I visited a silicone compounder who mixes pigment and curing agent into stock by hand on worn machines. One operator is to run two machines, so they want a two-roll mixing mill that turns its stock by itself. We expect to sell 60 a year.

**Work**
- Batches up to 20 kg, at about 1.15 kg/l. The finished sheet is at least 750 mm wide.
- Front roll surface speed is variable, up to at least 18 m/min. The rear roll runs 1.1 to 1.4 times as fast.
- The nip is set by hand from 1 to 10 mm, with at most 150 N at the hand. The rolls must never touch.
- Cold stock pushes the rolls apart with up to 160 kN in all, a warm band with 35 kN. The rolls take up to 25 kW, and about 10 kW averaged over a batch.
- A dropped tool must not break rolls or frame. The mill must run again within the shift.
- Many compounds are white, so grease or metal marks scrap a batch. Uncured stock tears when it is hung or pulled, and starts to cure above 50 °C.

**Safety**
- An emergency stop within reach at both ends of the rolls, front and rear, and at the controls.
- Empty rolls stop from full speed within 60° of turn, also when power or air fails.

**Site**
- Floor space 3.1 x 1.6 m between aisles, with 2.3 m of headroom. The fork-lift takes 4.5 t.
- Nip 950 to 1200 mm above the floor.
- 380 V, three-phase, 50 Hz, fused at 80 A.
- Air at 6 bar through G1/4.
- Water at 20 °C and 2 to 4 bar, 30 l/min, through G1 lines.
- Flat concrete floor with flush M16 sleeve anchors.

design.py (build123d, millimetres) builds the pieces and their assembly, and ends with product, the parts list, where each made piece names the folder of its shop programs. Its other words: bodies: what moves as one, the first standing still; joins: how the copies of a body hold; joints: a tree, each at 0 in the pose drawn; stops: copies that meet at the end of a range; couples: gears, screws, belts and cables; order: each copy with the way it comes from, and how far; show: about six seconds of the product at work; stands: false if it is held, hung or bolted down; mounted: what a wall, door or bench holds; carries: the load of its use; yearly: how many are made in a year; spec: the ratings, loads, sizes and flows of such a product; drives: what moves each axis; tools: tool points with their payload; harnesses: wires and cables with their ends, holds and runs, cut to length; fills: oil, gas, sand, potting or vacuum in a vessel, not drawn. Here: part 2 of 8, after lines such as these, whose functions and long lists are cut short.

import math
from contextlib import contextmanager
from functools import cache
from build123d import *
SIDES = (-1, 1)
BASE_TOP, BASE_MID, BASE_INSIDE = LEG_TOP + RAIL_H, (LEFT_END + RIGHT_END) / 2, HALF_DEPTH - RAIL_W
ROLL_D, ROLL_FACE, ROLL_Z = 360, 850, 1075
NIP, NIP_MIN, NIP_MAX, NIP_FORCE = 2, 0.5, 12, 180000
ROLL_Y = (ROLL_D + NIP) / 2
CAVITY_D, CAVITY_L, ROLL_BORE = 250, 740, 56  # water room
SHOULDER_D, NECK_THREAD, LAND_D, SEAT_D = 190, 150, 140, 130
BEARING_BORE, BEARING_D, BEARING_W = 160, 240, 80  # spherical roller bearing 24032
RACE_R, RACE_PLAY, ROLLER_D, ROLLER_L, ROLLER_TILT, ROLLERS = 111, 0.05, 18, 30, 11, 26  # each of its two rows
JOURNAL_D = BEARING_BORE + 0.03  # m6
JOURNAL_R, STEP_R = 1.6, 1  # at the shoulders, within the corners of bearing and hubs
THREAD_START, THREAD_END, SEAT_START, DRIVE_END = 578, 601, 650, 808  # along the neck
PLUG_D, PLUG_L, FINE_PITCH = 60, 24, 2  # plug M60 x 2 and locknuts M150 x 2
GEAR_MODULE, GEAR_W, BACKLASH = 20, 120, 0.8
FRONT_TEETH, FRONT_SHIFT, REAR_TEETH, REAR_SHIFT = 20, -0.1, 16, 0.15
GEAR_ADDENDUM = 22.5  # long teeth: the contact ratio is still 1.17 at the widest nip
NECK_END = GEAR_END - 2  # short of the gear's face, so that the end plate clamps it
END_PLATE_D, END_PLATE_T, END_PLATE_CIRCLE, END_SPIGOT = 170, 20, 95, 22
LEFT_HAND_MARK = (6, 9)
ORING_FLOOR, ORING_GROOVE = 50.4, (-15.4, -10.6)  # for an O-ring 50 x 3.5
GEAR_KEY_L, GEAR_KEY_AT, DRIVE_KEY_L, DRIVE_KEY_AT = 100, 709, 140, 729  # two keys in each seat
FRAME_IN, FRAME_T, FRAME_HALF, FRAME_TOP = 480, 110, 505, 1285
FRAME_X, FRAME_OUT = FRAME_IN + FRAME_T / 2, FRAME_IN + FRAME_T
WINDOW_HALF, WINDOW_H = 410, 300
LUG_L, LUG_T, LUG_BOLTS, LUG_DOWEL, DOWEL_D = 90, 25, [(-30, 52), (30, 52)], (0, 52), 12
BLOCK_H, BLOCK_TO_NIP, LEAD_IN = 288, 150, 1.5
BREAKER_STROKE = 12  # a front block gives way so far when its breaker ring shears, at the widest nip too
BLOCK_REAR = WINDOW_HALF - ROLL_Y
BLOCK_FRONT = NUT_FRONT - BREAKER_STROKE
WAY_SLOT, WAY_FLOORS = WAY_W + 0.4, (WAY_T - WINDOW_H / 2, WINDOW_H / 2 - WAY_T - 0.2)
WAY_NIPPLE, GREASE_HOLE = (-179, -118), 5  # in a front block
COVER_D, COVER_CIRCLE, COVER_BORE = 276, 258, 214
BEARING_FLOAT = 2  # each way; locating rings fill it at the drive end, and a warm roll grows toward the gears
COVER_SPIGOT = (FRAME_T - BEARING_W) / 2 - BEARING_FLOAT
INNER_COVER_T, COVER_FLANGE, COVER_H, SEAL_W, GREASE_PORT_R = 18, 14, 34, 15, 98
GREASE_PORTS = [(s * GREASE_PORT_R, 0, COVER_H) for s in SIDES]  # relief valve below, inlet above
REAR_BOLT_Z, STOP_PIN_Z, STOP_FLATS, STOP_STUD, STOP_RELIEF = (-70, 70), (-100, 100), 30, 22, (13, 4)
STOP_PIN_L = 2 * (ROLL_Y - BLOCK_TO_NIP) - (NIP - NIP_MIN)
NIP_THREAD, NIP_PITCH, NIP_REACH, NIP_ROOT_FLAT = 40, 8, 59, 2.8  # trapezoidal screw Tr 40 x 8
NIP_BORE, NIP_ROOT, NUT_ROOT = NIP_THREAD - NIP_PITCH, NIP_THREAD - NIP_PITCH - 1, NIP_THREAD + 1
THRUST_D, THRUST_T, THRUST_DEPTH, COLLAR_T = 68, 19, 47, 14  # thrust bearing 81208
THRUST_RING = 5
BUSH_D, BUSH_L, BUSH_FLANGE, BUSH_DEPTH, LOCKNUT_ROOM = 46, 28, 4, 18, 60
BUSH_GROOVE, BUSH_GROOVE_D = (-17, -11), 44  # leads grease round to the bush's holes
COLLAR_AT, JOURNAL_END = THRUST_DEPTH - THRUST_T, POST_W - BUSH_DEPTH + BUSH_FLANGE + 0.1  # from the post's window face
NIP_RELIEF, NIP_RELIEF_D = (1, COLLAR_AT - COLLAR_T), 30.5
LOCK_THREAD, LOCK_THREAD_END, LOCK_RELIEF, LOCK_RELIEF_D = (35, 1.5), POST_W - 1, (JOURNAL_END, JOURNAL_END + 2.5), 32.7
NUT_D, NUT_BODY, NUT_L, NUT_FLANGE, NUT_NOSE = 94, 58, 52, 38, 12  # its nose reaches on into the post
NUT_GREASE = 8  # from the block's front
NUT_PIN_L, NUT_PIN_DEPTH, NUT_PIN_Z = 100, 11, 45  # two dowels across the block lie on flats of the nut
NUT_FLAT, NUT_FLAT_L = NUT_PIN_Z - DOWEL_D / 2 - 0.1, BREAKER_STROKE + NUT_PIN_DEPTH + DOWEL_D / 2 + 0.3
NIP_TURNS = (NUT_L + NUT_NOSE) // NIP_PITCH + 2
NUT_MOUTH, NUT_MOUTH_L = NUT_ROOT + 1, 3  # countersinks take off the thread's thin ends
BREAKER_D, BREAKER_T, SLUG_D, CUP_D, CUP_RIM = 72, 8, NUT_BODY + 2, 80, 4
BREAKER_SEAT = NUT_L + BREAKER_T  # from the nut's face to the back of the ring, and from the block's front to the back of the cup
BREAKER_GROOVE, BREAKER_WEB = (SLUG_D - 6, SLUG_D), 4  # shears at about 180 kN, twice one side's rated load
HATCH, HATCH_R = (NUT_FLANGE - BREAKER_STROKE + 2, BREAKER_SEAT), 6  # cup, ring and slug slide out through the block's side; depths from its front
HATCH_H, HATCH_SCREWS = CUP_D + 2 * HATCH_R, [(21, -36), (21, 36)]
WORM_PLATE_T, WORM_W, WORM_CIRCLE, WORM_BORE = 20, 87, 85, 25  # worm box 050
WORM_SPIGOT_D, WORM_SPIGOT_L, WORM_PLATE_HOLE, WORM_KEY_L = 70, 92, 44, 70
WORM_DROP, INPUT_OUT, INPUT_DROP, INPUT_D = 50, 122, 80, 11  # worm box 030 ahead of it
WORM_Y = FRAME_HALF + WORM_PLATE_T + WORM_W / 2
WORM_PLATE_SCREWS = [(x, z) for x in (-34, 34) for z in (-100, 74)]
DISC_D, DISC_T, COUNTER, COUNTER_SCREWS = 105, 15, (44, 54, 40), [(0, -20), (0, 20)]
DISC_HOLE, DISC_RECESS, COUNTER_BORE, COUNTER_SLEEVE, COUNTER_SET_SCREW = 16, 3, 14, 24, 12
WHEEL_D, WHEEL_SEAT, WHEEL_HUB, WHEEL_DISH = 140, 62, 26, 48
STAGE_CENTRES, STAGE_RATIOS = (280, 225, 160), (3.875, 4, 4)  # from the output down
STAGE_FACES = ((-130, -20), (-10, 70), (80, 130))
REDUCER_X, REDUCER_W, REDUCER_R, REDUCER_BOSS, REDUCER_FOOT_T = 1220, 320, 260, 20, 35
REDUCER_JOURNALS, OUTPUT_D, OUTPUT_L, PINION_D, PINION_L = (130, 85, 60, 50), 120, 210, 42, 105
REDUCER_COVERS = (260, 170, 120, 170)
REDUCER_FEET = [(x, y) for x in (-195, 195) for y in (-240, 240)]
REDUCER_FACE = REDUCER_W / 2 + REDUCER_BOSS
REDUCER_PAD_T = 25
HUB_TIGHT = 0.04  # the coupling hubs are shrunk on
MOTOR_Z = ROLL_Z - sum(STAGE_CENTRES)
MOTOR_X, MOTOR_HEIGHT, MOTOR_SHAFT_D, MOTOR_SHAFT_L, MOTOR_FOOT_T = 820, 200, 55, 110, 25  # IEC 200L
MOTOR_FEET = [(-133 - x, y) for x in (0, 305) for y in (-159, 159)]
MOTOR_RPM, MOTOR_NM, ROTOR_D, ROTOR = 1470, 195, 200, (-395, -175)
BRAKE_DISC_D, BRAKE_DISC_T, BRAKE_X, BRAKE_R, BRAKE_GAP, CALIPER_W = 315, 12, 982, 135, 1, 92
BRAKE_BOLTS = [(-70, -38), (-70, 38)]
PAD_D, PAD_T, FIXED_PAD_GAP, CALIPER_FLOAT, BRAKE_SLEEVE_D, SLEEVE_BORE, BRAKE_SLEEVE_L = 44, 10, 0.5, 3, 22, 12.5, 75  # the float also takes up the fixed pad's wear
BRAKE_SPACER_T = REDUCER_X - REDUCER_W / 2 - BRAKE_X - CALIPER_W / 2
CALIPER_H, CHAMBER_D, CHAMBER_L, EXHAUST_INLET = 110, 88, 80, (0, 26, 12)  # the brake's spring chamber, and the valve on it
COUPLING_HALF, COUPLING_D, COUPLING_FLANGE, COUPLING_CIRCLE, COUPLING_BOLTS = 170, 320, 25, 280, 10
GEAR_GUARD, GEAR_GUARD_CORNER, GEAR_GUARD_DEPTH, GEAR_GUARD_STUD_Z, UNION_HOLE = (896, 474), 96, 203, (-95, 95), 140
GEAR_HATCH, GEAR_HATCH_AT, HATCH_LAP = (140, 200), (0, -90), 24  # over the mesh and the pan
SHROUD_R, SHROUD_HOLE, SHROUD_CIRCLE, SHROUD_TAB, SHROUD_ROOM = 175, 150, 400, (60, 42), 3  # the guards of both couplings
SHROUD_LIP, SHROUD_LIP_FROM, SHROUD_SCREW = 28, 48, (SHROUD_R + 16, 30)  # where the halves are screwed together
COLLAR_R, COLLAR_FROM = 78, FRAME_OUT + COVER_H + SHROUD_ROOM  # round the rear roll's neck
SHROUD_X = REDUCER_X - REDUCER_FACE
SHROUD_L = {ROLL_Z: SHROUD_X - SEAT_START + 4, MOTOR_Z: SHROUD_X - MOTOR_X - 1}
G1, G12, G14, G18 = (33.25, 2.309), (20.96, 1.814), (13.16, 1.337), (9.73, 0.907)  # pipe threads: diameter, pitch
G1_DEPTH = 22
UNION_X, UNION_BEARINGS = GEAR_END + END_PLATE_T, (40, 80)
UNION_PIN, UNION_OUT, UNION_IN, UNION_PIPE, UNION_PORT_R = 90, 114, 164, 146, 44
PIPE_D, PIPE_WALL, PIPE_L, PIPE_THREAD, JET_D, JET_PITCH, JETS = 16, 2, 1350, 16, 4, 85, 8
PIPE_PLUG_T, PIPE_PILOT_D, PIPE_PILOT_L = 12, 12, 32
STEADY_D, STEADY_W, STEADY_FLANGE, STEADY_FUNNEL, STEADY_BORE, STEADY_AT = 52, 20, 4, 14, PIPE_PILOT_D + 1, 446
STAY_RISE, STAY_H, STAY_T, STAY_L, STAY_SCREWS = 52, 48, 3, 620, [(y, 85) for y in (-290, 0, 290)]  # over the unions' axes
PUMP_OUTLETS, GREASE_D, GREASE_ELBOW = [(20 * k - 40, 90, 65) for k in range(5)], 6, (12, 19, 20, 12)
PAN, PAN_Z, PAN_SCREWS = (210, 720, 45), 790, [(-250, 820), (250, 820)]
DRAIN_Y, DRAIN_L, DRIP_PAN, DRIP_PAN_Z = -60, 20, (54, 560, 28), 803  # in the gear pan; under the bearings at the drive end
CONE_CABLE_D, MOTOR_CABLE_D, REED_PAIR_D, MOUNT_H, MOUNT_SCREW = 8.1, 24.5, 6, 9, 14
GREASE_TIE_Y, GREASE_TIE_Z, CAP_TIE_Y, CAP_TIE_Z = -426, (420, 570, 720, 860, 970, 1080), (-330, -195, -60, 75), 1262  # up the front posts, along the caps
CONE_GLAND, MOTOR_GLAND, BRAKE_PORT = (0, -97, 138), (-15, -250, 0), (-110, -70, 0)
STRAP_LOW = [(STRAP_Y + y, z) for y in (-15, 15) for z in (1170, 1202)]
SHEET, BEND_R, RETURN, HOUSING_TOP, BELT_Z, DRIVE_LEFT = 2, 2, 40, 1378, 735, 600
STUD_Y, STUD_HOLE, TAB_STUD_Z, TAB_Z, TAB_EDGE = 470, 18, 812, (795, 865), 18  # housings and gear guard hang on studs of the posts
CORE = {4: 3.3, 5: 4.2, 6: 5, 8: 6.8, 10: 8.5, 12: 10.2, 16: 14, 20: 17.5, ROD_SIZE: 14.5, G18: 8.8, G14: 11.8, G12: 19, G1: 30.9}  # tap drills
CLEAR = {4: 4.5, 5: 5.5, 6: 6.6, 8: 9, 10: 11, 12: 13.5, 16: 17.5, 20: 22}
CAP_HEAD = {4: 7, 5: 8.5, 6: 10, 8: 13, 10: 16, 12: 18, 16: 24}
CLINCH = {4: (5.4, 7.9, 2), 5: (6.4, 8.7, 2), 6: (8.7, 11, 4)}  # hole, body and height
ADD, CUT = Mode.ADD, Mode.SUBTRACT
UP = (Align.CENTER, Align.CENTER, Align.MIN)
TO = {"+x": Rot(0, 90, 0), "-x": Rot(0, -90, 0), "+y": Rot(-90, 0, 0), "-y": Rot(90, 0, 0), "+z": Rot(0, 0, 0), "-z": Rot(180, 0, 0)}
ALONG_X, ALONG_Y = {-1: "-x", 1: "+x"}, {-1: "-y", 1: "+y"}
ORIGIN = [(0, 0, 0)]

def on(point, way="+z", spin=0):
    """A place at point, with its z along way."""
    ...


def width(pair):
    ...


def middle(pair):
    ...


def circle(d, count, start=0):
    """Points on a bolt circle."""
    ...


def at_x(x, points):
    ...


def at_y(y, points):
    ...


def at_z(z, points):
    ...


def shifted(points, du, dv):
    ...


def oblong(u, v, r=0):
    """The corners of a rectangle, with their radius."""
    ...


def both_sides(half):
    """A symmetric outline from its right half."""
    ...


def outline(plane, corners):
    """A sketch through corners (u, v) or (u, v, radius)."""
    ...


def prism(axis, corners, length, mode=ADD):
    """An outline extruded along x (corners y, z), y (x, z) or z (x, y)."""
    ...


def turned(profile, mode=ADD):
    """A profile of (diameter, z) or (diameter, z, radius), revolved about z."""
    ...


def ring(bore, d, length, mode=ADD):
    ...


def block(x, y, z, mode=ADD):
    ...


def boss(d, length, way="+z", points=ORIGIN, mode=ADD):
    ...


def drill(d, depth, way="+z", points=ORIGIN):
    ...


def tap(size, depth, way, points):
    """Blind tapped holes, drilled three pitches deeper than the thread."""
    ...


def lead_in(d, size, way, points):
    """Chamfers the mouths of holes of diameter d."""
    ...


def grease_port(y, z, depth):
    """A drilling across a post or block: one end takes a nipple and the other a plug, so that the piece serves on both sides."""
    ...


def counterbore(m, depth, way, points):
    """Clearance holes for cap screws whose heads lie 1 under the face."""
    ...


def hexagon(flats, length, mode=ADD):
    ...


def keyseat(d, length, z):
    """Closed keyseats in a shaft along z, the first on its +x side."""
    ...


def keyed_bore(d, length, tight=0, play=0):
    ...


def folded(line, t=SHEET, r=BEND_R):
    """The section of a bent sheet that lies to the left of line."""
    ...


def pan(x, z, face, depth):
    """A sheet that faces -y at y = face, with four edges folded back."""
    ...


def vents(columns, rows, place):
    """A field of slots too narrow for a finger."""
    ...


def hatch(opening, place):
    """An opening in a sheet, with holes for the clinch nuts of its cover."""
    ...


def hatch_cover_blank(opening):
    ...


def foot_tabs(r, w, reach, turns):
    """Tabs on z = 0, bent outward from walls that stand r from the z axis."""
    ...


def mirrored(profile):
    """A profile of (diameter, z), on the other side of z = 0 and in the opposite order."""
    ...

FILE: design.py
def cavity(bore):
    """The cored water room, from the bore of one neck to that of the other."""
    half = [(bore, CAVITY_L / 2 + 30), (ROLL_BORE, CAVITY_L / 2 + 30), (CAVITY_D, CAVITY_L / 2 - 40, 40)][bore == ROLL_BORE:]
    return half + mirrored(half)


def neck(end):
    """From the barrel outward: seal land, journal, locknut thread and, if it goes on, a second land and a keyed seat."""
    face, inner, outer = ROLL_FACE / 2, FRAME_X - BEARING_W / 2, FRAME_X + BEARING_W / 2 - 1
    bearing = [(ROLL_D, face - 2), (ROLL_D - 4, face), (SHOULDER_D, face, 16), (SHOULDER_D, inner - 5), (SHOULDER_D - 4, inner), (JOURNAL_D, inner, JOURNAL_R),
               (JOURNAL_D, outer - 3), (JOURNAL_D - 2, outer), (NECK_THREAD - 3, outer, STEP_R), (NECK_THREAD - 3, THREAD_START, STEP_R), (NECK_THREAD, THREAD_START),
               (NECK_THREAD, THREAD_END - 1.5), (NECK_THREAD - 3, THREAD_END)]
    seat = [(LAND_D - 4, THREAD_END, STEP_R), (LAND_D - 4, THREAD_END + 2), (LAND_D, THREAD_END + 6), (LAND_D, SEAT_START - 4), (LAND_D - 2, SEAT_START),
            (SEAT_D, SEAT_START, STEP_R), (SEAT_D, end - 2), (SEAT_D - 4, end)]
    return bearing + seat * (end > THREAD_END)


ROLL_MOUTH = [(ROLL_BORE + 2, NECK_END), (ROLL_BORE, NECK_END - 3)]  # leads the O-ring in
STEADY_SEAT = [(STEADY_D, -CAVITY_L / 2 - 30), (STEADY_D, -STEADY_AT), (ROLL_BORE, -STEADY_AT)]


def plug_seat(far):
    return [(ROLL_BORE, PLUG_L + 4 - far), (PLUG_D + 0.5, PLUG_L + 4 - far), (PLUG_D + 0.5, PLUG_L - far), (PLUG_D, PLUG_L - far), (PLUG_D, -far)]


def roll(far):
    """A cored roll along z from -far, with the connecting gear's seat at +z."""
    with BuildPart() as body:
        turned(mirrored(neck(far)) + neck(NECK_END) + ROLL_MOUTH + cavity(ROLL_BORE) + STEADY_SEAT + plug_seat(far))
        keyseat(SEAT_D, GEAR_KEY_L, GEAR_KEY_AT)
        if far > THREAD_END:
            keyseat(SEAT_D, DRIVE_KEY_L, -DRIVE_KEY_AT)
        tap(12, 26, "-z", at_z(NECK_END, circle(END_PLATE_CIRCLE, 4, 45)))
    return body.part


@cache
def make_front_roll():
    return roll(THREAD_END)


@cache
def make_rear_roll():
    return roll(DRIVE_END)


def bearing_block_blank(y):
    """A block round the roll's axis, grooved for the way strips."""
    block(FRAME_T, y, BLOCK_H)
    drill(BEARING_D, FRAME_T, "+x", [(-FRAME_T / 2, 0, 0)])
    for s, floor in zip(SIDES, WAY_FLOORS):
        block(WAY_SLOT, y, (floor, s * BLOCK_H / 2), CUT)
        lead_in(BEARING_D, LEAD_IN, ALONG_X[-s], [(s * FRAME_T / 2, 0, 0)])
        tap(8, 18, ALONG_X[-s], at_x(s * FRAME_T / 2, circle(COVER_CIRCLE, 6)))
    tap(12, 22, "-z", [(0, 110, WAY_FLOORS[1])])  # for an eye bolt


NUT_PIN_HOLES = [(-FRAME_T / 2, NUT_PIN_DEPTH - BLOCK_FRONT, s * NUT_PIN_Z) for s in SIDES]
HATCH_OUTLINE = oblong([depth - BLOCK_FRONT for depth in HATCH], HATCH_H, HATCH_R)


@cache
def make_front_block():
    with BuildPart() as body:
        bearing_block_blank((-BLOCK_FRONT, BLOCK_TO_NIP))
        drill(DOWEL_D, FRAME_T, "+x", NUT_PIN_HOLES)
        drill(NUT_D, BREAKER_SEAT, "+y", [(0, -BLOCK_FRONT, 0)])
        prism("x", HATCH_OUTLINE, FRAME_T, CUT)
        for s in SIDES:
            tap(5, 10, ALONG_X[-s], at_x(s * FRAME_T / 2, shifted(HATCH_SCREWS, -BLOCK_FRONT, 0)))
            tap(10, 18, ALONG_X[-s], at_x(s * FRAME_T / 2, shifted(STRAP_LOW, ROLL_Y, -ROLL_Z)))
        grease_port(NUT_GREASE - BLOCK_FRONT, 0, 10)  # for the nut
        grease_port(*WAY_NIPPLE, 10)
        drill(GREASE_HOLE, WAY_NIPPLE[1] - WAY_FLOORS[0] + 4, "+z", [(0, WAY_NIPPLE[0], WAY_FLOORS[0])])
    return body.part


@cache
def make_rear_block():
    with BuildPart() as body:
        bearing_block_blank((-BLOCK_TO_NIP, BLOCK_REAR))
        tap(16, 28, "-y", [(0, BLOCK_REAR, z) for z in REAR_BOLT_Z])
        tap(16, 26, "+y", [(0, -BLOCK_TO_NIP, z) for z in STOP_PIN_Z])
    return body.part


@cache
def make_nip_stop():
    """Keeps the rolls from touching."""
    root, relief = STOP_RELIEF
    with BuildPart() as pin:
        hexagon(STOP_FLATS, (0, STOP_PIN_L))
        turned([(0, 0), (root, 0), (root, -relief), (16, -relief), (16, 1.5 - STOP_STUD), (root, -STOP_STUD), (0, -STOP_STUD)])  # M16
    return pin.part


COVER_RIM = [(COVER_BORE, -COVER_SPIGOT), (BEARING_D - 2.1, -COVER_SPIGOT), (BEARING_D - 0.1, 1 - COVER_SPIGOT), (BEARING_D - 0.1, 0), (COVER_D, 0)]


def seal_seat(shaft, face):
    """From a cover's face inward: lead-in, the seat of a shaft seal, and its shoulder."""
    seat = shaft + 2 * SEAL_W
    return [(seat + 1, face), (seat, face - 2), (seat, face - SEAL_W), (shaft + 4, face - SEAL_W)]


@cache
def make_inner_cover():
    with BuildPart() as cover:
        turned([*COVER_RIM, (COVER_D, INNER_COVER_T - 0.5), (COVER_D - 1, INNER_COVER_T), *seal_seat(SHOULDER_D, INNER_COVER_T), (SHOULDER_D + 4, -3), (COVER_BORE, -3)])
        counterbore(8, INNER_COVER_T, "-z", at_z(INNER_COVER_T, circle(COVER_CIRCLE, 6, 30)))
    return cover.part


def outer_cover(sealed):
    hub = [(COVER_D, COVER_FLANGE - 1), (COVER_D - 2, COVER_FLANGE), (BEARING_D - 4, COVER_FLANGE), (BEARING_D - 4, COVER_H - 2), (BEARING_D - 8, COVER_H)]
    centre = [*seal_seat(LAND_D, COVER_H), (LAND_D + 4, COVER_FLANGE)] if sealed else [(0, COVER_H), (0, COVER_FLANGE)]
    with BuildPart() as cover:
        turned([*COVER_RIM, *hub, *centre, (COVER_BORE, COVER_FLANGE)])
        drill(CLEAR[8], COVER_FLANGE, "+z", at_z(0, circle(COVER_CIRCLE, 6, 30)))
        drill(G18[0], COVER_H - COVER_FLANGE, "-z", GREASE_PORTS)  # G1/8
    return cover.part


@cache
def make_outer_cover():
    return outer_cover(True)


@cache
def make_blind_cover():
    return outer_cover(False)


def tooth_flank(teeth, shift):
    """Root curve and involute of a hobbed 20 degree tooth, as (radius, angle from the tooth's middle)."""
    m, angle = GEAR_MODULE, math.radians(20)
    r, hob_tip = m * teeth / 2, 0.25 * m
    half = (m * (math.pi / 2 + 2 * shift * math.tan(angle)) - BACKLASH) / 2
    depth = m * (1.25 - shift) - hob_tip
    aside = half + depth * math.tan(angle) + hob_tip / math.cos(angle)
    root = []
    for k in range(11):
        normal = angle + (math.pi / 2 - angle) * (1 - k / 10) ** 2
        rolled = -depth / math.tan(normal)
        x, y = r - depth - hob_tip * math.sin(normal), rolled - hob_tip * math.cos(normal)
        root.append((math.hypot(x, y), math.atan2(y, x) + (aside - rolled) / r))
    flank = [root[-1]]
    for k in range(1, 9):
        radius = root[-1][0] + (r + m * shift + GEAR_ADDENDUM - root[-1][0]) * (k / 8) ** 1.6
        pressure = math.acos(r * math.cos(angle) / radius)
        flank.append((radius, half / r + math.tan(angle) - angle - math.tan(pressure) + pressure))
    return root, flank


def connecting_gear(teeth, shift, phase):
    root, flank = tooth_flank(teeth, shift)
    step = 2 * math.pi / teeth

    def point(polar, tooth, side):
        turn = (tooth + phase) * step + side * polar[1]
        return polar[0] * math.cos(turn), polar[0] * math.sin(turn)

    with BuildPart() as gear:
        with BuildSketch():
            with BuildLine():
                for k in range(teeth):
                    for s in SIDES:
                        Spline(*[point(p, k, s) for p in root])
                        Spline(*[point(p, k, s) for p in flank])
                    ThreePointArc(*[point(flank[-1], k, s) for s in (-1, 0, 1)])
                    ThreePointArc(point(root[0], k, 1), point(root[0], k + 0.5, 0), point(root[0], k + 1, -1))
            make_face()
        extrude(amount=GEAR_W, dir=(0, 0, 1))
        keyed_bore(SEAT_D, (0, GEAR_W))
        lead_in(SEAT_D, LEAD_IN, "+z", ORIGIN)
        lead_in(SEAT_D, LEAD_IN, "-z", [(0, 0, GEAR_W)])
        tap(16, 30, "-z", at_z(GEAR_W, circle(210, 2, 90)))  # for a puller or eye bolts
    return gear.part


@cache
def make_front_gear():
    return connecting_gear(FRONT_TEETH, FRONT_SHIFT, 0)


@cache
def make_rear_gear():
    return connecting_gear(REAR_TEETH, REAR_SHIFT, 0.5)


@cache
def make_roll_end_plate():
    """Holds the gear on, seals the roll's bore and takes the union in a G1 port."""
    spigot = ROLL_BORE - 0.1
    with BuildPart() as plate:
        turned([(CORE[G1], -END_SPIGOT), (spigot - 3, -END_SPIGOT), (spigot, 3 - END_SPIGOT), (spigot, 0), (END_PLATE_D, 0), (END_PLATE_D, END_PLATE_T - 2),
                (END_PLATE_D - 4, END_PLATE_T), (G1[0], END_PLATE_T), (G1[0], END_PLATE_T - G1_DEPTH), (CORE[G1], END_PLATE_T - G1_DEPTH)])
        ring(ORING_FLOOR, ROLL_BORE, ORING_GROOVE, CUT)
        counterbore(12, END_PLATE_T, "-z", at_z(END_PLATE_T, circle(END_PLATE_CIRCLE, 4, 45)))
    return plate.part


@cache
def make_rear_end_plate():
    """Its port is G1 left-hand, which a groove in the rim marks."""
    with BuildPart() as plate:
        add(make_roll_end_plate())
        ring(END_PLATE_D - 2, END_PLATE_D, LEFT_HAND_MARK, CUT)
    return plate.part


def grease_pan_blank(size, level):
    """Its corner seams, which are welded tight, are left open"""
    w, length, depth = size
    pan(w, length, 0, depth)
    drill(CLEAR[8], SHEET, "-x", [(w / 2, z - level, y) for y, z in PAN_SCREWS])


@cache
def make_gear_pan():
    with BuildPart() as tray:
        grease_pan_blank(PAN, PAN_Z)
        drill(30, SHEET, "+y", [(0, 0, -DRAIN_Y)])
    return tray.part


@cache
def make_drip_pan():
    with BuildPart() as tray:
        grease_pan_blank(DRIP_PAN, DRIP_PAN_Z)
    return tray.part


def plain_ring(bore, d, length):
    with BuildPart() as body:
        ring(bore, d, length)
    return body.part


@cache
def make_locating_ring():
    return plain_ring(COVER_BORE, BEARING_D - 0.5, (-BEARING_FLOAT, 0))


@cache
def make_roll_bearing_inner():
    """The inner ring, with both rows of barrel rollers and the guide ring between them."""
    pitch, crown = RACE_R - RACE_PLAY - ROLLER_D / 2, 1.05
    seat = Rot(0, -ROLLER_TILT, 0) * Pos(pitch, 0, 0)
    with BuildPart() as roller:
        with BuildSketch(Plane.XZ):
            with BuildLine():
                barrel = ThreePointArc(*[(ROLLER_D / 2 - crown * abs(s), s * ROLLER_L / 2) for s in (-1, 0, 1)])
                Polyline(barrel @ 1, (0, ROLLER_L / 2), (0, -ROLLER_L / 2), barrel @ 0)
            make_face()
        revolve(axis=Axis.Z)
    raceway = [(2 * p.X, p.Z) for p in ((seat * Pos(crown / 2 - ROLLER_D / 2, 0, s * (ROLLER_L / 2 + 1))).position for s in SIDES)]
    half = [*raceway, (raceway[1][0], BEARING_W / 2), (BEARING_BORE, BEARING_W / 2, 2)]
    with BuildPart() as inner:
        turned(half + mirrored(half))
        ring(raceway[0][0] - 2, 2 * pitch + 6, 4)
        for row in ("+z", "-z"):
            with Locations(*[TO[row] * Rot(0, 0, 360 * k / ROLLERS) * seat for k in range(ROLLERS)]):
                add(roller.part)
    return inner.part


@cache
def make_roll_bearing_outer():
    with BuildPart() as outer:
        turned([(0, -BEARING_W / 2), (BEARING_D, -BEARING_W / 2, 2), (BEARING_D, BEARING_W / 2, 2), (0, BEARING_W / 2)])
        Sphere(RACE_R, mode=CUT)
    return outer.part


def lip_seal(shaft):
    """As pressed in: without the oversize of its rubber jacket, and without its garter spring"""
    d = shaft + 2 * SEAL_W
    with BuildPart() as seal:
        turned([(d, 0), (d, SEAL_W), (shaft + 4, SEAL_W), (shaft, 5), (shaft, 3), (shaft + 8, 3), (shaft + 10, SEAL_W - 4), (d - 6, SEAL_W - 4), (d - 6, 0)])
    return seal.part


@cache
def make_inner_seal():
    return lip_seal(SHOULDER_D)


@cache
def make_outer_seal():
    return lip_seal(LAND_D)


def slotted_nut(thread, d, t, slot):
    with BuildPart() as nut:
        ring(thread, d, (0, t))
        with PolarLocations(d / 2, 4):
            Box(slot, slot, t, align=UP, mode=CUT)
    return nut.part


@cache
def make_roll_locknut():
    return slotted_nut(NECK_THREAD, 195, 24, 14)


@cache
def make_roll_plug():
    with BuildPart() as plug:
        boss(PLUG_D, PLUG_L, "-z")
        hexagon(27, (-14, 0), CUT)
    return plug.part


@cache
def make_roll_o_ring():
    with BuildPart() as seal:
        Torus((50 + 3.5) / 2, 3.5 / 2)
    return seal.part


# ======================================================================== Nip adjusters
def trapezoidal_groove(root, crest, start, turns):
    """A right-hand groove of 30 degrees, whose middle crosses +x at z = start."""
    mouth = crest + math.copysign(1, crest - root)
    half = NIP_ROOT_FLAT / 2, NIP_ROOT_FLAT / 2 + abs(mouth - root) / 2 * math.tan(math.radians(15))
    section = outline(Plane.XZ, [(root / 2, -half[0]), (mouth / 2, -half[1]), (mouth / 2, half[1]), (root / 2, half[0])])
    with BuildLine(mode=Mode.PRIVATE) as path:
        Helix(NIP_PITCH, NIP_PITCH, root / 2)
    one_turn = sweep(section, path.line, is_frenet=True, mode=Mode.PRIVATE)
    for k in range(turns):
        add(Pos(0, 0, start + k * NIP_PITCH) * one_turn, mode=CUT)


def nip_screw_blank():
    """z points at the operator from the post's window face."""
    journal, lock, shaft, stub = NIP_THREAD - 0.05, LOCK_THREAD[0], WORM_BORE - 0.02, COUNTER_BORE - 0.04
    shaft_end = WORM_Y + WORM_W / 2 - WINDOW_HALF
    tip = shaft_end + DISC_T + 24
    thread = [(0, -NIP_REACH), (NIP_THREAD - 10, -NIP_REACH), (NIP_THREAD, 3 - NIP_REACH), (NIP_THREAD, NIP_RELIEF[0]), *[(NIP_RELIEF_D, z) for z in NIP_RELIEF]]
    collar = [(THRUST_D - 2, NIP_RELIEF[1]), (THRUST_D - 2, COLLAR_AT), (journal, COLLAR_AT), (journal, JOURNAL_END - 0.5), (journal - 1, JOURNAL_END)]
    locknut = [*[(LOCK_RELIEF_D, z) for z in LOCK_RELIEF], (lock, LOCK_RELIEF[1]), (lock, LOCK_THREAD_END - 1), (lock - 2, LOCK_THREAD_END)]
    drive = [(shaft, LOCK_THREAD_END), (shaft, shaft_end - 1), (shaft - 2, shaft_end), (stub, shaft_end), (stub, tip - 1), (stub - 2, tip), (5, tip), (0, tip - 4.33)]
    with BuildPart() as blank:
        turned(thread + collar + locknut + drive)
    return blank.part


@cache
def make_nip_screw():
    """Turns in the front post without travelling."""
    with BuildPart() as screw:
        add(nip_screw_blank())
        trapezoidal_groove(NIP_ROOT, NIP_THREAD, NIP - NIP_MAX - NUT_L - 1.5 * NIP_PITCH, NIP_TURNS)
        keyseat(WORM_BORE, WORM_KEY_L, WORM_Y - WINDOW_HALF)
    return screw.part


def nip_nut_blank():
    with BuildPart() as blank:
        turned([(NUT_BODY, NUT_NOSE), (NUT_BODY, 0), (NUT_D - 0.1, 0), (NUT_D - 0.1, 1 - NUT_FLANGE), (NUT_D - 2.1, -NUT_FLANGE), (NUT_BODY, -NUT_FLANGE), (NUT_BODY, -NUT_L),
                (NUT_MOUTH, -NUT_L), (NIP_BORE, NUT_MOUTH_L - NUT_L), (NIP_BORE, NUT_NOSE - NUT_MOUTH_L), (NUT_MOUTH, NUT_NOSE)])
    return blank.part


@cache
def make_nip_nut():
    """Pushes the block through the breaker ring, and draws it back by the shoulders of its flats."""
    with BuildPart() as nut:
        add(nip_nut_blank())
        trapezoidal_groove(NUT_ROOT, NIP_BORE, -NUT_L - NIP_PITCH, NIP_TURNS)
        drill(GREASE_HOLE, NUT_D, "+x", [(-NUT_D / 2, 0, -BREAKER_STROKE - NUT_GREASE)])
        for s in SIDES:
            block(NUT_D, (s * NUT_FLAT, s * NUT_D / 2), (-NUT_FLAT_L, 0), CUT)
    return nut.part


@cache
def make_breaker_ring():
    """On overload the nut punches out the middle, along the groove. With the nip shut, the screw's tip is clear of it."""
    with BuildPart() as disc:
        ring(NIP_THREAD + 2, BREAKER_D, (0, BREAKER_T))
        ring(*BREAKER_GROOVE, (0, BREAKER_T - BREAKER_WEB), CUT)
    return disc.part


@cache
def make_breaker_cup():
    """Backs the rim of the breaker ring, and takes its slug."""
    with BuildPart() as cup:
        ring(SLUG_D + 1, CUP_D, (0, BREAKER_STROKE + CUP_RIM))
        drill(BREAKER_D + 0.2, CUP_RIM, "+z", [(0, 0, BREAKER_STROKE)])
    return cup.part


@cache
def make_breaker_cover():
    """Shuts a hatch of the front block, whose side is z = 0; its forked tongue centres the breaker cup."""
    back, bend = BREAKER_SEAT - 1, SHEET + BEND_R
    with BuildPart() as cover:
        prism("z", oblong((NUT_PIN_DEPTH + 1, back - bend), HATCH_H + 16, 3), (0, SHEET))
        prism("y", folded([(back, -32), (back, SHEET), (back - 2 * bend, SHEET)]), CUP_D - 1)
        drill(CUP_D + 0.6, SHEET, "-x", [(back, 0, -FRAME_T / 2)])
        drill(CLEAR[5], SHEET, "+z", at_z(0, HATCH_SCREWS))
    return cover.part


@cache
def make_nip_bush():
    seat, bore = BUSH_D + 0.05, NIP_THREAD + 0.05  # the bore closes by what the seat is pressed in
    with BuildPart() as bush:
        turned([(bore, 0.5 - BUSH_L), (bore + 1, -BUSH_L), (BUSH_D - 1, -BUSH_L), (seat, 2 - BUSH_L), (seat, 0), (56, 0), (56, BUSH_FLANGE), (bore, BUSH_FLANGE)])
        ring(BUSH_GROOVE_D, BUSH_D + 1, BUSH_GROOVE, CUT)
        drill(GREASE_HOLE, BUSH_D, "+x", [(-BUSH_D / 2, 0, middle(BUSH_GROOVE))])
    return bush.part


@cache
def make_thrust_housing_ring():
    with BuildPart() as washer:
        ring(NIP_THREAD + 2, THRUST_D, (0, THRUST_RING))
        ring(NIP_THREAD + 5, THRUST_D - 5, (THRUST_RING, THRUST_T - THRUST_RING))  # the rollers in their cage
        ring(NIP_THREAD + 1, THRUST_D - 1, (THRUST_T / 2 - 2, THRUST_T / 2 + 2))
    return washer.part


@cache
def make_thrust_shaft_ring():
    return plain_ring(NIP_THREAD, THRUST_D - 0.5, (THRUST_T - THRUST_RING, THRUST_T))


@cache
def make_nip_locknut():
    return slotted_nut(35, 52, 8, 5)


@cache
def make_worm_plate():
    with BuildPart() as plate:
        prism("z", oblong(FRAME_T - 4, (-114, 88), 4), (0, WORM_PLATE_T))
        drill(WORM_PLATE_HOLE, WORM_PLATE_T)
        drill(WORM_SPIGOT_D, 3, "-z", [(0, 0, WORM_PLATE_T)])  # worm box 050
        counterbore(8, WORM_PLATE_T, "+z", at_z(0, circle(WORM_CIRCLE, 4, 45)))
        counterbore(10, WORM_PLATE_T, "-z", at_z(WORM_PLATE_T, WORM_PLATE_SCREWS))
    return plate.part


@cache
def make_worm_case():
    """Worm boxes 050 and 030 bolted together; the output lies along y."""
    with BuildPart() as case:
        prism("y", oblong(120, (-84, 60), 8), 74)
        for s in SIDES:
            block((s * 54, s * 60), 46, (-20, 46), CUT)
        block(92, 46, (54, 60), CUT)
        boss(100, WORM_W, "+y", [(0, -WORM_W / 2, 0)])
        boss(WORM_SPIGOT_D - 0.05, WORM_SPIGOT_L, "+y", [(0, -WORM_SPIGOT_L / 2, 0)])
        boss(56, 94, "+x", [(60, 0, -WORM_DROP)])
        boss(72, 10, "+x", [(60, 0, -WORM_DROP), (84, 0, -WORM_DROP)])
        boss(48, 3, "-x", [(-60, 0, -WORM_DROP)])
        with Locations(*[(0, s * 37, -WORM_DROP - 8 * k) for s in SIDES for k in (1, 2, 3)]):  # cooling ribs
            Box(96, 6, 4, mode=CUT)
        boss(14, 5, "+z", [(0, 0, 54)])  # oil plug
        prism("x", oblong(72, (-104, -10), 6), (INPUT_OUT - 28, INPUT_OUT + 28))
        block((INPUT_OUT - 16, INPUT_OUT + 16), 52, (-14, -10), CUT)
        boss(55, 3, "+x", [(INPUT_OUT + 28, 0, -WORM_DROP)])  # bearing cover and its screws
        boss(CAP_HEAD[5], 4, "+x", at_x(INPUT_OUT + 28, shifted(circle(70, 4, 45), 0, -WORM_DROP)))
        boss(36, 75, "+y", [(INPUT_OUT, -37.5, -INPUT_DROP)])
        drill(40.1, WORM_SPIGOT_L, "+y", [(0, -WORM_SPIGOT_L / 2, 0)])
        drill(82, 24.2, "+y", [(0, -12.1, 0)])
        drill(17.1, 202.2, "+x", [(-55.1, 0, -WORM_DROP)])
        drill(26, 48, "+x", [(-24, 0, -WORM_DROP)])
        drill(48, 18, "+x", [(INPUT_OUT - 9, 0, -WORM_DROP)])
        drill(14.1, 75, "+y", [(INPUT_OUT, -37.5, -INPUT_DROP)])
        drill(20, 30.2, "+y", [(INPUT_OUT, -15.1, -INPUT_DROP)])
        for s in SIDES:
            drill(8, 16, ALONG_Y[-s], at_y(s * WORM_W / 2, circle(WORM_CIRCLE, 4, 45)))
    return case.part


@cache
def make_worm_output():
    with BuildPart() as wheel:
        ring(0, 40, WORM_SPIGOT_L)
        ring(0, 77.5, 24)
        keyed_bore(WORM_BORE, WORM_SPIGOT_L)
    return wheel.part


@cache
def make_worm_middle_shaft():
    with BuildPart() as shaft:
        ring(0, 17, (-55, 147))
        ring(0, 22, 44)
        ring(0, 43.5, (INPUT_OUT - 8, INPUT_OUT + 8))
    return shaft.part


@cache
def make_worm_input():
    with BuildPart() as shaft:
        ring(0, 14, (-34, WHEEL_SEAT))
        ring(0, 16, 30)
        ring(0, INPUT_D, (WHEEL_SEAT, WHEEL_SEAT + WHEEL_HUB - 1))
        ring(0, 8, (WHEEL_SEAT, WHEEL_SEAT + WHEEL_HUB + 13))
        keyseat(INPUT_D, 18, WHEEL_SEAT + WHEEL_HUB / 2)
    return shaft.part


@cache
def make_handwheel():
    """Dished, with three spokes and a handle."""
    rim = WHEEL_D / 2 - 7.5
    spoke = outline(Plane.XZ, [(12, 12), (rim, WHEEL_DISH - 4), (rim, WHEEL_DISH + 3), (12, 22)])
    with BuildPart() as wheel:
        boss(34, WHEEL_HUB)
        arm = extrude(spoke, 8, both=True, mode=Mode.PRIVATE)
        with PolarLocations(0, 3):
            add(arm)
        with Locations(Pos(0, 0, WHEEL_DISH) * Rot(0, 0, 60)):
            Torus(rim, 7.5)
        boss(10, 24, "+z", [(rim - 1, 0, WHEEL_DISH)])
        with Locations((rim - 1, 0, WHEEL_DISH + 24)):
            Cone(5, 10, 40, align=UP)
        with Locations((rim - 1, 0, WHEEL_DISH + 64)):
            Cone(10, 6, 14, align=UP)
        keyed_bore(INPUT_D, (0, WHEEL_HUB))
    return wheel.part


@cache
def make_counter_disc():
    with BuildPart() as disc:
        turned([(DISC_HOLE, DISC_RECESS), (WORM_SPIGOT_D, DISC_RECESS), (WORM_SPIGOT_D, 0), (DISC_D, 0), (DISC_D, DISC_T - 1), (DISC_D - 2, DISC_T), (DISC_HOLE, DISC_T)])
        counterbore(8, DISC_T, "-z", at_z(DISC_T, circle(WORM_CIRCLE, 4, 45)))
        drill(4, DISC_T, "+z", at_z(0, COUNTER_SCREWS))  # M4
    return disc.part


@cache
def make_gap_counter():
    w, h, t = COUNTER
    with BuildPart() as counter:
        prism("z", oblong(w, h, 3), (0, t))
        block(w - 12, 20, (t - 1, t), CUT)
        drill(COUNTER_SLEEVE + 0.1, 28)
        drill(5, w, "+x", [(0, 0, COUNTER_SET_SCREW)])  # for the key
        counterbore(4, t, "-z", at_z(t, COUNTER_SCREWS))
    return counter.part


@cache
def make_counter_sleeve():
    with BuildPart() as sleeve:
        ring(COUNTER_BORE, COUNTER_SLEEVE, (0.5, 27.9))
        drill(4, COUNTER_SLEEVE, "+x", [(0, 0, COUNTER_SET_SCREW)])
    return sleeve.part


# ======================================================================== Main drive
SHAFT_DROPS = [sum(STAGE_CENTRES[:k]) for k in range(4)]
REDUCER_SOLE = BASE_TOP + REDUCER_PAD_T - ROLL_Z
BRAKE_HOLES = at_x(-REDUCER_W / 2, shifted(BRAKE_BOLTS, -BRAKE_R, -SHAFT_DROPS[3]))
SHROUD_HOLES = [hole for z in SHROUD_L for hole in at_x(-REDUCER_FACE, shifted(circle(SHROUD_CIRCLE, 4, 45), 0, z - ROLL_Z))]


@cache
def make_reducer_case():
    """An upright three-stage case round the output's axis; both shafts leave toward -x."""
    inside = REDUCER_R - 22
    with BuildPart() as case:
        prism("x", both_sides([(REDUCER_R, REDUCER_SOLE), (REDUCER_R, REDUCER_R, 200)]), REDUCER_W)
        prism("z", oblong(450, 560, 20), (REDUCER_SOLE, REDUCER_SOLE + REDUCER_FOOT_T))
        for drop, cover in zip(SHAFT_DROPS, REDUCER_COVERS):
            boss(cover, 2 * REDUCER_FACE, "+x", [(-REDUCER_FACE, 0, -drop)])
            boss(16, 7, "+x", at_x(REDUCER_FACE, shifted(circle(cover - 26, 6), 0, -drop)))
        for drop in SHAFT_DROPS[:3]:
            block(2 * REDUCER_FACE - 8, 2 * REDUCER_R, (-drop - 10, -drop + 10))
        boss(30, REDUCER_BOSS, "+x", SHROUD_HOLES)
        drill(8, 16, "+x", SHROUD_HOLES)
        prism("y", oblong(200, (-380, -120), 16), (REDUCER_R, REDUCER_R + 8))  # inspection cover
        boss(13, 5, "+y", [(x, REDUCER_R + 8, z) for x in (-82, 82) for z in (-362, -250, -138)])
        prism("x", both_sides([(150, -760, 30), (150, -520), (inside, -420), (inside, inside, 180)]), REDUCER_W - 40, CUT)
        for k, (drop, journal) in enumerate(zip(SHAFT_DROPS, REDUCER_JOURNALS)):
            drill(journal + 0.1, 2 * REDUCER_FACE if k in (0, 3) else 2 * REDUCER_FACE - 19.8, "-x", [(REDUCER_FACE - 9.9, 0, -drop)])
        boss(30, 16, "+z", [(0, 0, REDUCER_R)])  # breather
        boss(34, 8, "+y", [(0, REDUCER_R, z) for z in (-60, -500, -745)])  # filler, sight glass and drain, behind the rear panels
        for s in SIDES:  # lifting lugs
            prism("x", oblong((s * 150, s * 250), (150, 270), 20), 24)
            drill(30, 24, "+x", [(-12, s * 220, 240)])
        drill(12, 24, "+x", BRAKE_HOLES)
        drill(CLEAR[20], REDUCER_FOOT_T, "+z", at_z(REDUCER_SOLE, REDUCER_FEET))
    return case.part


def reducer_shaft(k, end_d=0, end_l=0, key_l=0):
    """Shaft k from the output, with its wheel and pinion at their pitch circles."""
    with BuildPart() as shaft:
        ring(0, REDUCER_JOURNALS[k], (10 - REDUCER_FACE, REDUCER_FACE + 2 if end_d else REDUCER_FACE - 10))
        if k < 3:
            ring(0, 2 * STAGE_CENTRES[k] * STAGE_RATIOS[k] / (1 + STAGE_RATIOS[k]) - 0.5, STAGE_FACES[k])
        if k > 0:
            ring(0, 2 * STAGE_CENTRES[k - 1] / (1 + STAGE_RATIOS[k - 1]) - 0.5, STAGE_FACES[k - 1])
        ring(0, REDUCER_JOURNALS[k] + 4, REDUCER_W - 40.2)  # shoulders between the bearings
        if end_d:
            ring(0, end_d, (REDUCER_FACE, REDUCER_FACE + end_l))
            keyseat(end_d, key_l, REDUCER_FACE + end_l - 10 - key_l / 2)
    return shaft.part


@cache
def make_reducer_output():
    return reducer_shaft(0, OUTPUT_D, OUTPUT_L, DRIVE_KEY_L)


@cache
def make_reducer_third_shaft():
    return reducer_shaft(1)


@cache
def make_reducer_second_shaft():
    return reducer_shaft(2)


@cache
def make_reducer_input():
    return reducer_shaft(3, PINION_D, PINION_L, 80)


def gear_coupling_half(bore):
    """A toothed hub in its flanged sleeve."""
    hub, sleeve, flange = 176, 234, COUPLING_HALF - COUPLING_FLANGE
    with BuildPart() as half:
        turned([(0, 0), (hub - 4, 0), (hub, 2), (hub, 36), (sleeve, 36, 8), (sleeve, flange, 3), (COUPLING_D, flange), (COUPLING_D, COUPLING_HALF),
                (204, COUPLING_HALF), (204, 110), (hub, 110), (hub, COUPLING_HALF - 10), (0, COUPLING_HALF - 10)])
        ring(hub, hub + 8, (36, 42), CUT)
        drill(CLEAR[16], COUPLING_FLANGE, "+z", at_z(flange, circle(COUPLING_CIRCLE, COUPLING_BOLTS)))
        keyed_bore(bore, (0, COUPLING_HALF), HUB_TIGHT)
        lead_in(bore - HUB_TIGHT, LEAD_IN, "+z", ORIGIN)
    return half.part

@cache
def make_gear_coupling_roll_half():
    return gear_coupling_half(SEAT_D)


@cache
def make_gear_coupling_reducer_half():
    return gear_coupling_half(OUTPUT_D)


@cache
def make_motor_case():
    """IEC 200L on feet, with the shaft's shoulder at the origin and the terminal box at the front."""
    with BuildPart() as case:
        boss(340, 490, "-x", [(-30, 0, 0)])
        with Locations(*[Rot(15 * k, 0, 0) for k in range(12)]):
            block((-500, -70), 6, 390)
        boss(180, 28, "-x", [(-2, 0, 0)])
        boss(390, 165, "-x", [(-500, 0, 0)])
        fillet(case.edges().sort_by(Axis.X)[0], 40)
        with Locations(*[(-665, y, 0) for y in range(-96, 97, 16)]):  # the fan's grille
            Box(12, 8, 200, mode=CUT)
        for s in SIDES:
            block((-475, -96), (s * 115, s * 194), (-MOTOR_HEIGHT, MOTOR_FOOT_T - MOTOR_HEIGHT))
            block((-475, -96), (s * 100, s * 135), (-MOTOR_HEIGHT, -100))
        drill(44, 85, "+z", at_z(MOTOR_FOOT_T - MOTOR_HEIGHT, MOTOR_FEET))
        drill(18.5, MOTOR_FOOT_T, "+z", at_z(-MOTOR_HEIGHT, MOTOR_FEET))
        prism("y", oblong((-215, -45), 170, 12), (-284, -140))  # terminal box and its lid
        prism("y", oblong((-218, -42), 176, 15), (-300, -284))
        boss(44, 30, "-x", [MOTOR_GLAND])
        drill(60.1, 480.1, "-x")
        drill(ROTOR_D + 1, width(ROTOR) + 0.2, "+x", [(ROTOR[0] - 0.1, 0, 0)])
    return case.part


@cache
def make_motor_shaft():
    with BuildPart() as shaft:
        ring(0, 60, (-480, 0))
        ring(0, ROTOR_D, ROTOR)
        ring(0, MOTOR_SHAFT_D, (0, MOTOR_SHAFT_L))
        keyseat(MOTOR_SHAFT_D, 90, MOTOR_SHAFT_L / 2)
    return shaft.part


@cache
def make_coupling_pin_half():
    with BuildPart() as half:
        turned([(0, 0), (105, 0), (105, 80), (200, 80), (200, MOTOR_SHAFT_L), (0, MOTOR_SHAFT_L)])
        boss(30, 36, "+z", at_z(MOTOR_SHAFT_L, circle(150, 8)))
        keyed_bore(MOTOR_SHAFT_D, (0, MOTOR_SHAFT_L), HUB_TIGHT)
    return half.part


@cache
def make_coupling_disc_half():
    disc = BRAKE_X - (REDUCER_X - REDUCER_FACE - PINION_L)
    with BuildPart() as half:
        ring(0, 90, (0, PINION_L - 2))
        ring(0, 200, (0, disc))
        ring(0, BRAKE_DISC_D, (disc - BRAKE_DISC_T / 2, disc + BRAKE_DISC_T / 2))
        drill(30, 35, "+z", at_z(0, circle(150, 8)))
        keyed_bore(PINION_D, (0, PINION_L), HUB_TIGHT)
    return half.part


@cache
def make_brake_caliper():
    """A spring presses one pad on, and so draws the caliper along its sleeves until the other bears too; air lifts them."""
    with BuildPart() as caliper:
        prism("x", oblong((-88, 26), CALIPER_H, 10), CALIPER_W)
        boss(CHAMBER_D, CHAMBER_L, "-x", [(-CALIPER_W / 2, -14, 0)])
        block((-BRAKE_DISC_T / 2 - BRAKE_GAP - PAD_T, BRAKE_DISC_T / 2 + FIXED_PAD_GAP + PAD_T), (-32, 26), CALIPER_H, CUT)
        boss(22, 16, "+y", [BRAKE_PORT])
        drill(G14[0], 12, "+y", [BRAKE_PORT])  # G1/4
        drill(5, 16, "+y", [BRAKE_PORT])
        drill(24.1, 50, "-x")
        drill(BRAKE_SLEEVE_D, CALIPER_W, "+x", at_x(-CALIPER_W / 2, BRAKE_BOLTS))
        drill(26, CALIPER_W + CALIPER_FLOAT - BRAKE_SLEEVE_L, "+x", at_x(-CALIPER_W / 2, BRAKE_BOLTS))
    return caliper.part


@cache
def make_brake_pad():
    with BuildPart() as lining:
        boss(PAD_D, PAD_T)
        boss(24, 40)
    return lining.part


@cache
def make_fixed_brake_pad():
    return plain_ring(0, PAD_D, (0, PAD_T))


@cache
def make_brake_sleeve():
    return plain_ring(SLEEVE_BORE, BRAKE_SLEEVE_D - 0.1, (0, BRAKE_SLEEVE_L))


@cache
def make_quick_exhaust_valve():
    """Vents the brake's chamber on the spot, as soon as the hose loses pressure."""
    _, reach, level = EXHAUST_INLET
    with BuildPart() as valve:
        boss(G14[0], 9, "-z")
        prism("z", oblong(22, 22, 3), (0, 22))
        boss(14, reach, "+y", [(0, 0, level)])
        boss(14, 34, "-y", [(0, 0, level)])  # silencer
        ring(0, 5, (-9, level + 3), CUT)
        drill(5, reach, "+y", [(0, 0, level)])
    return valve.part


@cache
def make_brake_spacer():
    with BuildPart() as spacer:
        block((0, BRAKE_SPACER_T), 40, CALIPER_H)
        drill(CLEAR[12], BRAKE_SPACER_T, "+x", [(0, 0, z) for _, z in BRAKE_BOLTS])
    return spacer.part


# ======================================================================== Inner guards
def gear_guard_line():
    """Round both connecting gears from one end of the gear pan to the other, seen from the doors."""
    (w, h), corner = GEAR_GUARD, GEAR_GUARD_CORNER
    return both_sides([(w / 2 - corner, -h / 2), (w / 2, corner - h / 2), (w / 2, h / 2 - corner), (w / 2 - corner, h / 2)])


@cache
def make_gear_guard_rim():
    """Stands on the frame at z = 0, and leads flung grease back into the pan."""
    half, sides = GEAR_GUARD[0] / 2, GEAR_GUARD[1] - 2 * GEAR_GUARD_CORNER
    with BuildPart() as rim:
        prism("z", folded(gear_guard_line()), (SHEET + BEND_R, GEAR_GUARD_DEPTH))
        foot_tabs(half, sides - 40, STUD_Y + TAB_EDGE - half, (0, 180))
        drill(STUD_HOLE, SHEET, "+z", [(s * STUD_Y, y, 0) for s in SIDES for y in GEAR_GUARD_STUD_Z])
        with Locations(Pos(-GREASE_TIE_Y, -sides / 2 - half - GREASE_TIE_Y) * Rot(0, 0, 45)):  # for the grease hoses
            block(24, 10, (0, MOUNT_H + 2 * GREASE_D + 2), CUT)
    return rim.part


@cache
def make_gear_guard_face():
    """Slides over the unions; the rolls' end plates shut its holes."""
    with BuildPart() as face:
        prism("z", [(*corner, SHEET + BEND_R) for corner in gear_guard_line()], (-SHEET, 0))
        drill(UNION_HOLE, SHEET, "-z", [(s * ROLL_Y, 0, 0) for s in SIDES])
        drill(CLINCH[6][0], SHEET, "-z", at_z(0, STAY_SCREWS))
        hatch(GEAR_HATCH, GEAR_HATCH_AT)
    return face.part


@cache
def make_inspection_cover():
    with BuildPart() as cover:
        hatch_cover_blank(GEAR_HATCH)
    return cover.part


def half_octagon(r):
    side = r * math.tan(math.pi / 8)
    return [(side, -r), (r, -side), (r, side), (side, r)]


def shroud_blank(length):
    """The +x half of a coupling's guard, which stands on the reducer at z = 0."""
    def ends(x, y, line):
        return [(x, -y), *line, (x, y)]

    wall, bend = half_octagon(SHROUD_R), SHEET + BEND_R
    prism("z", folded(ends(bend, SHROUD_R, wall)), (bend, length))
    prism("z", folded(ends(SHEET, SHROUD_R + SHROUD_LIP, ends(SHEET, SHROUD_R, wall))), (SHROUD_LIP_FROM, length))
    foot_tabs(SHROUD_R, *SHROUD_TAB, (-45, 45))
    drill(CLEAR[10], SHEET, "+z", at_z(0, circle(SHROUD_CIRCLE, 4, -45)[:2]))  # for M8, with play to centre it
    drill(CLEAR[6], SHEET, "+x", [(0, s * SHROUD_SCREW[0], length - SHROUD_SCREW[1]) for s in SIDES])


def vented_shroud(length, columns):
    with BuildPart() as guard:
        shroud_blank(length)
        vents(columns, 6, on((SHROUD_R, 0, length / 2), "-x"))
    return guard.part


@cache
def make_coupling_guard():
    return vented_shroud(SHROUD_L[ROLL_Z], 3)


@cache
def make_rear_brake_guard():
    return vented_shroud(SHROUD_L[MOTOR_Z], 2)


@cache
def make_front_brake_guard():
    """The caliper and its spring chamber go in through it, so that it stays on when the pads are changed."""
    caliper = SHROUD_X - BRAKE_X + CALIPER_W / 2 + CALIPER_FLOAT
    with BuildPart() as guard:
        shroud_blank(SHROUD_L[MOTOR_Z])
        for height, reach in ((CALIPER_H, caliper), (CHAMBER_D, caliper + CHAMBER_L)):
            prism("x", oblong(height + 2 * SHROUD_ROOM, (0, reach + SHROUD_ROOM), SHROUD_ROOM), (SHROUD_R - SHEET, SHROUD_R), CUT)
    return guard.part


@cache
def make_guard_end():
    inside = SHROUD_R - SHEET
    with BuildPart() as end:
        prism("z", [(0.5, -inside), *[(*corner, 2 * BEND_R) for corner in half_octagon(inside)], (0.5, inside)], (0, SHEET))
        drill(SHROUD_HOLE, SHEET)
    return end.part


@cache
def make_guard_collar():
    """Carries the coupling's guard on over the roll's neck, up to the bearing cover."""
    with BuildPart() as collar:
        prism("z", folded([(0.5, -COLLAR_R), *half_octagon(COLLAR_R), (0.5, COLLAR_R)]), (0, SHROUD_X - SHROUD_L[ROLL_Z] - COLLAR_FROM))
    return collar.part


# ======================================================================== Water, grease and air
@cache
def make_union_rotor():
    with BuildPart() as rotor:
        ring(0, G1[0], (-18, 0))
        hexagon(41, (0, 14))
        ring(0, 35, (14, 100))
        ring(0, 55, UNION_BEARINGS)
        ring(0, 25, (-18, 100), CUT)
    return rotor.part


@cache
def make_rear_union_rotor():
    """Notches in its hexagon mark the left-hand thread."""
    with BuildPart() as rotor:
        add(make_union_rotor())
        ring(44, 50, LEFT_HAND_MARK, CUT)
    return rotor.part


UNION_PORTS = [(-UNION_PORT_R, 0, z) for z in (UNION_OUT, UNION_IN)]


@cache
def make_union_housing():
    with BuildPart() as housing:
        turned([(35.1, 22), (78, 22, 3), (78, 98), (64, 102), (64, 190, 6), (0, 190), (0, 180), (30, 180), (30, UNION_PIPE), (PIPE_D, UNION_PIPE), (PIPE_D, 130), (35.1, 130)])
        ring(0, 55.1, (UNION_BEARINGS[0] - 0.05, UNION_BEARINGS[1] + 0.05), CUT)
        boss(32, 22, "+x", UNION_PORTS)
        drill(G12[0], 15, "+x", UNION_PORTS)
        drill(16, 34, "+x", UNION_PORTS)
        boss(10, 32, "+x", [(34, 0, UNION_PIN)])
    return housing.part


@cache
def make_rear_union_housing():
    with BuildPart() as housing:
        add(make_union_housing())
    return housing.part


@cache
def make_spray_pipe():
    with BuildPart() as pipe:
        ring(PIPE_D - 2 * PIPE_WALL, PIPE_D, (-PIPE_L, 0))  # M16 x 1.5 at the top
        drill(JET_D, PIPE_D, "+x", [(0, 0, JET_PITCH * (k - (JETS - 1) / 2) - UNION_X - UNION_PIPE) for k in range(JETS)])
    return pipe.part


@cache
def make_spray_pipe_plug():
    spigot, tip = PIPE_D - 2 * PIPE_WALL - 0.2, -PIPE_PLUG_T - PIPE_PILOT_L
    with BuildPart() as plug:
        turned([(0, tip), (PIPE_PILOT_D - 6, tip), (PIPE_PILOT_D, tip + 5), (PIPE_PILOT_D, -PIPE_PLUG_T), (PIPE_D, -PIPE_PLUG_T), (PIPE_D, 0), (spigot, 0), (spigot, 7), (spigot - 2, 8), (0, 8)])
    return plug.part
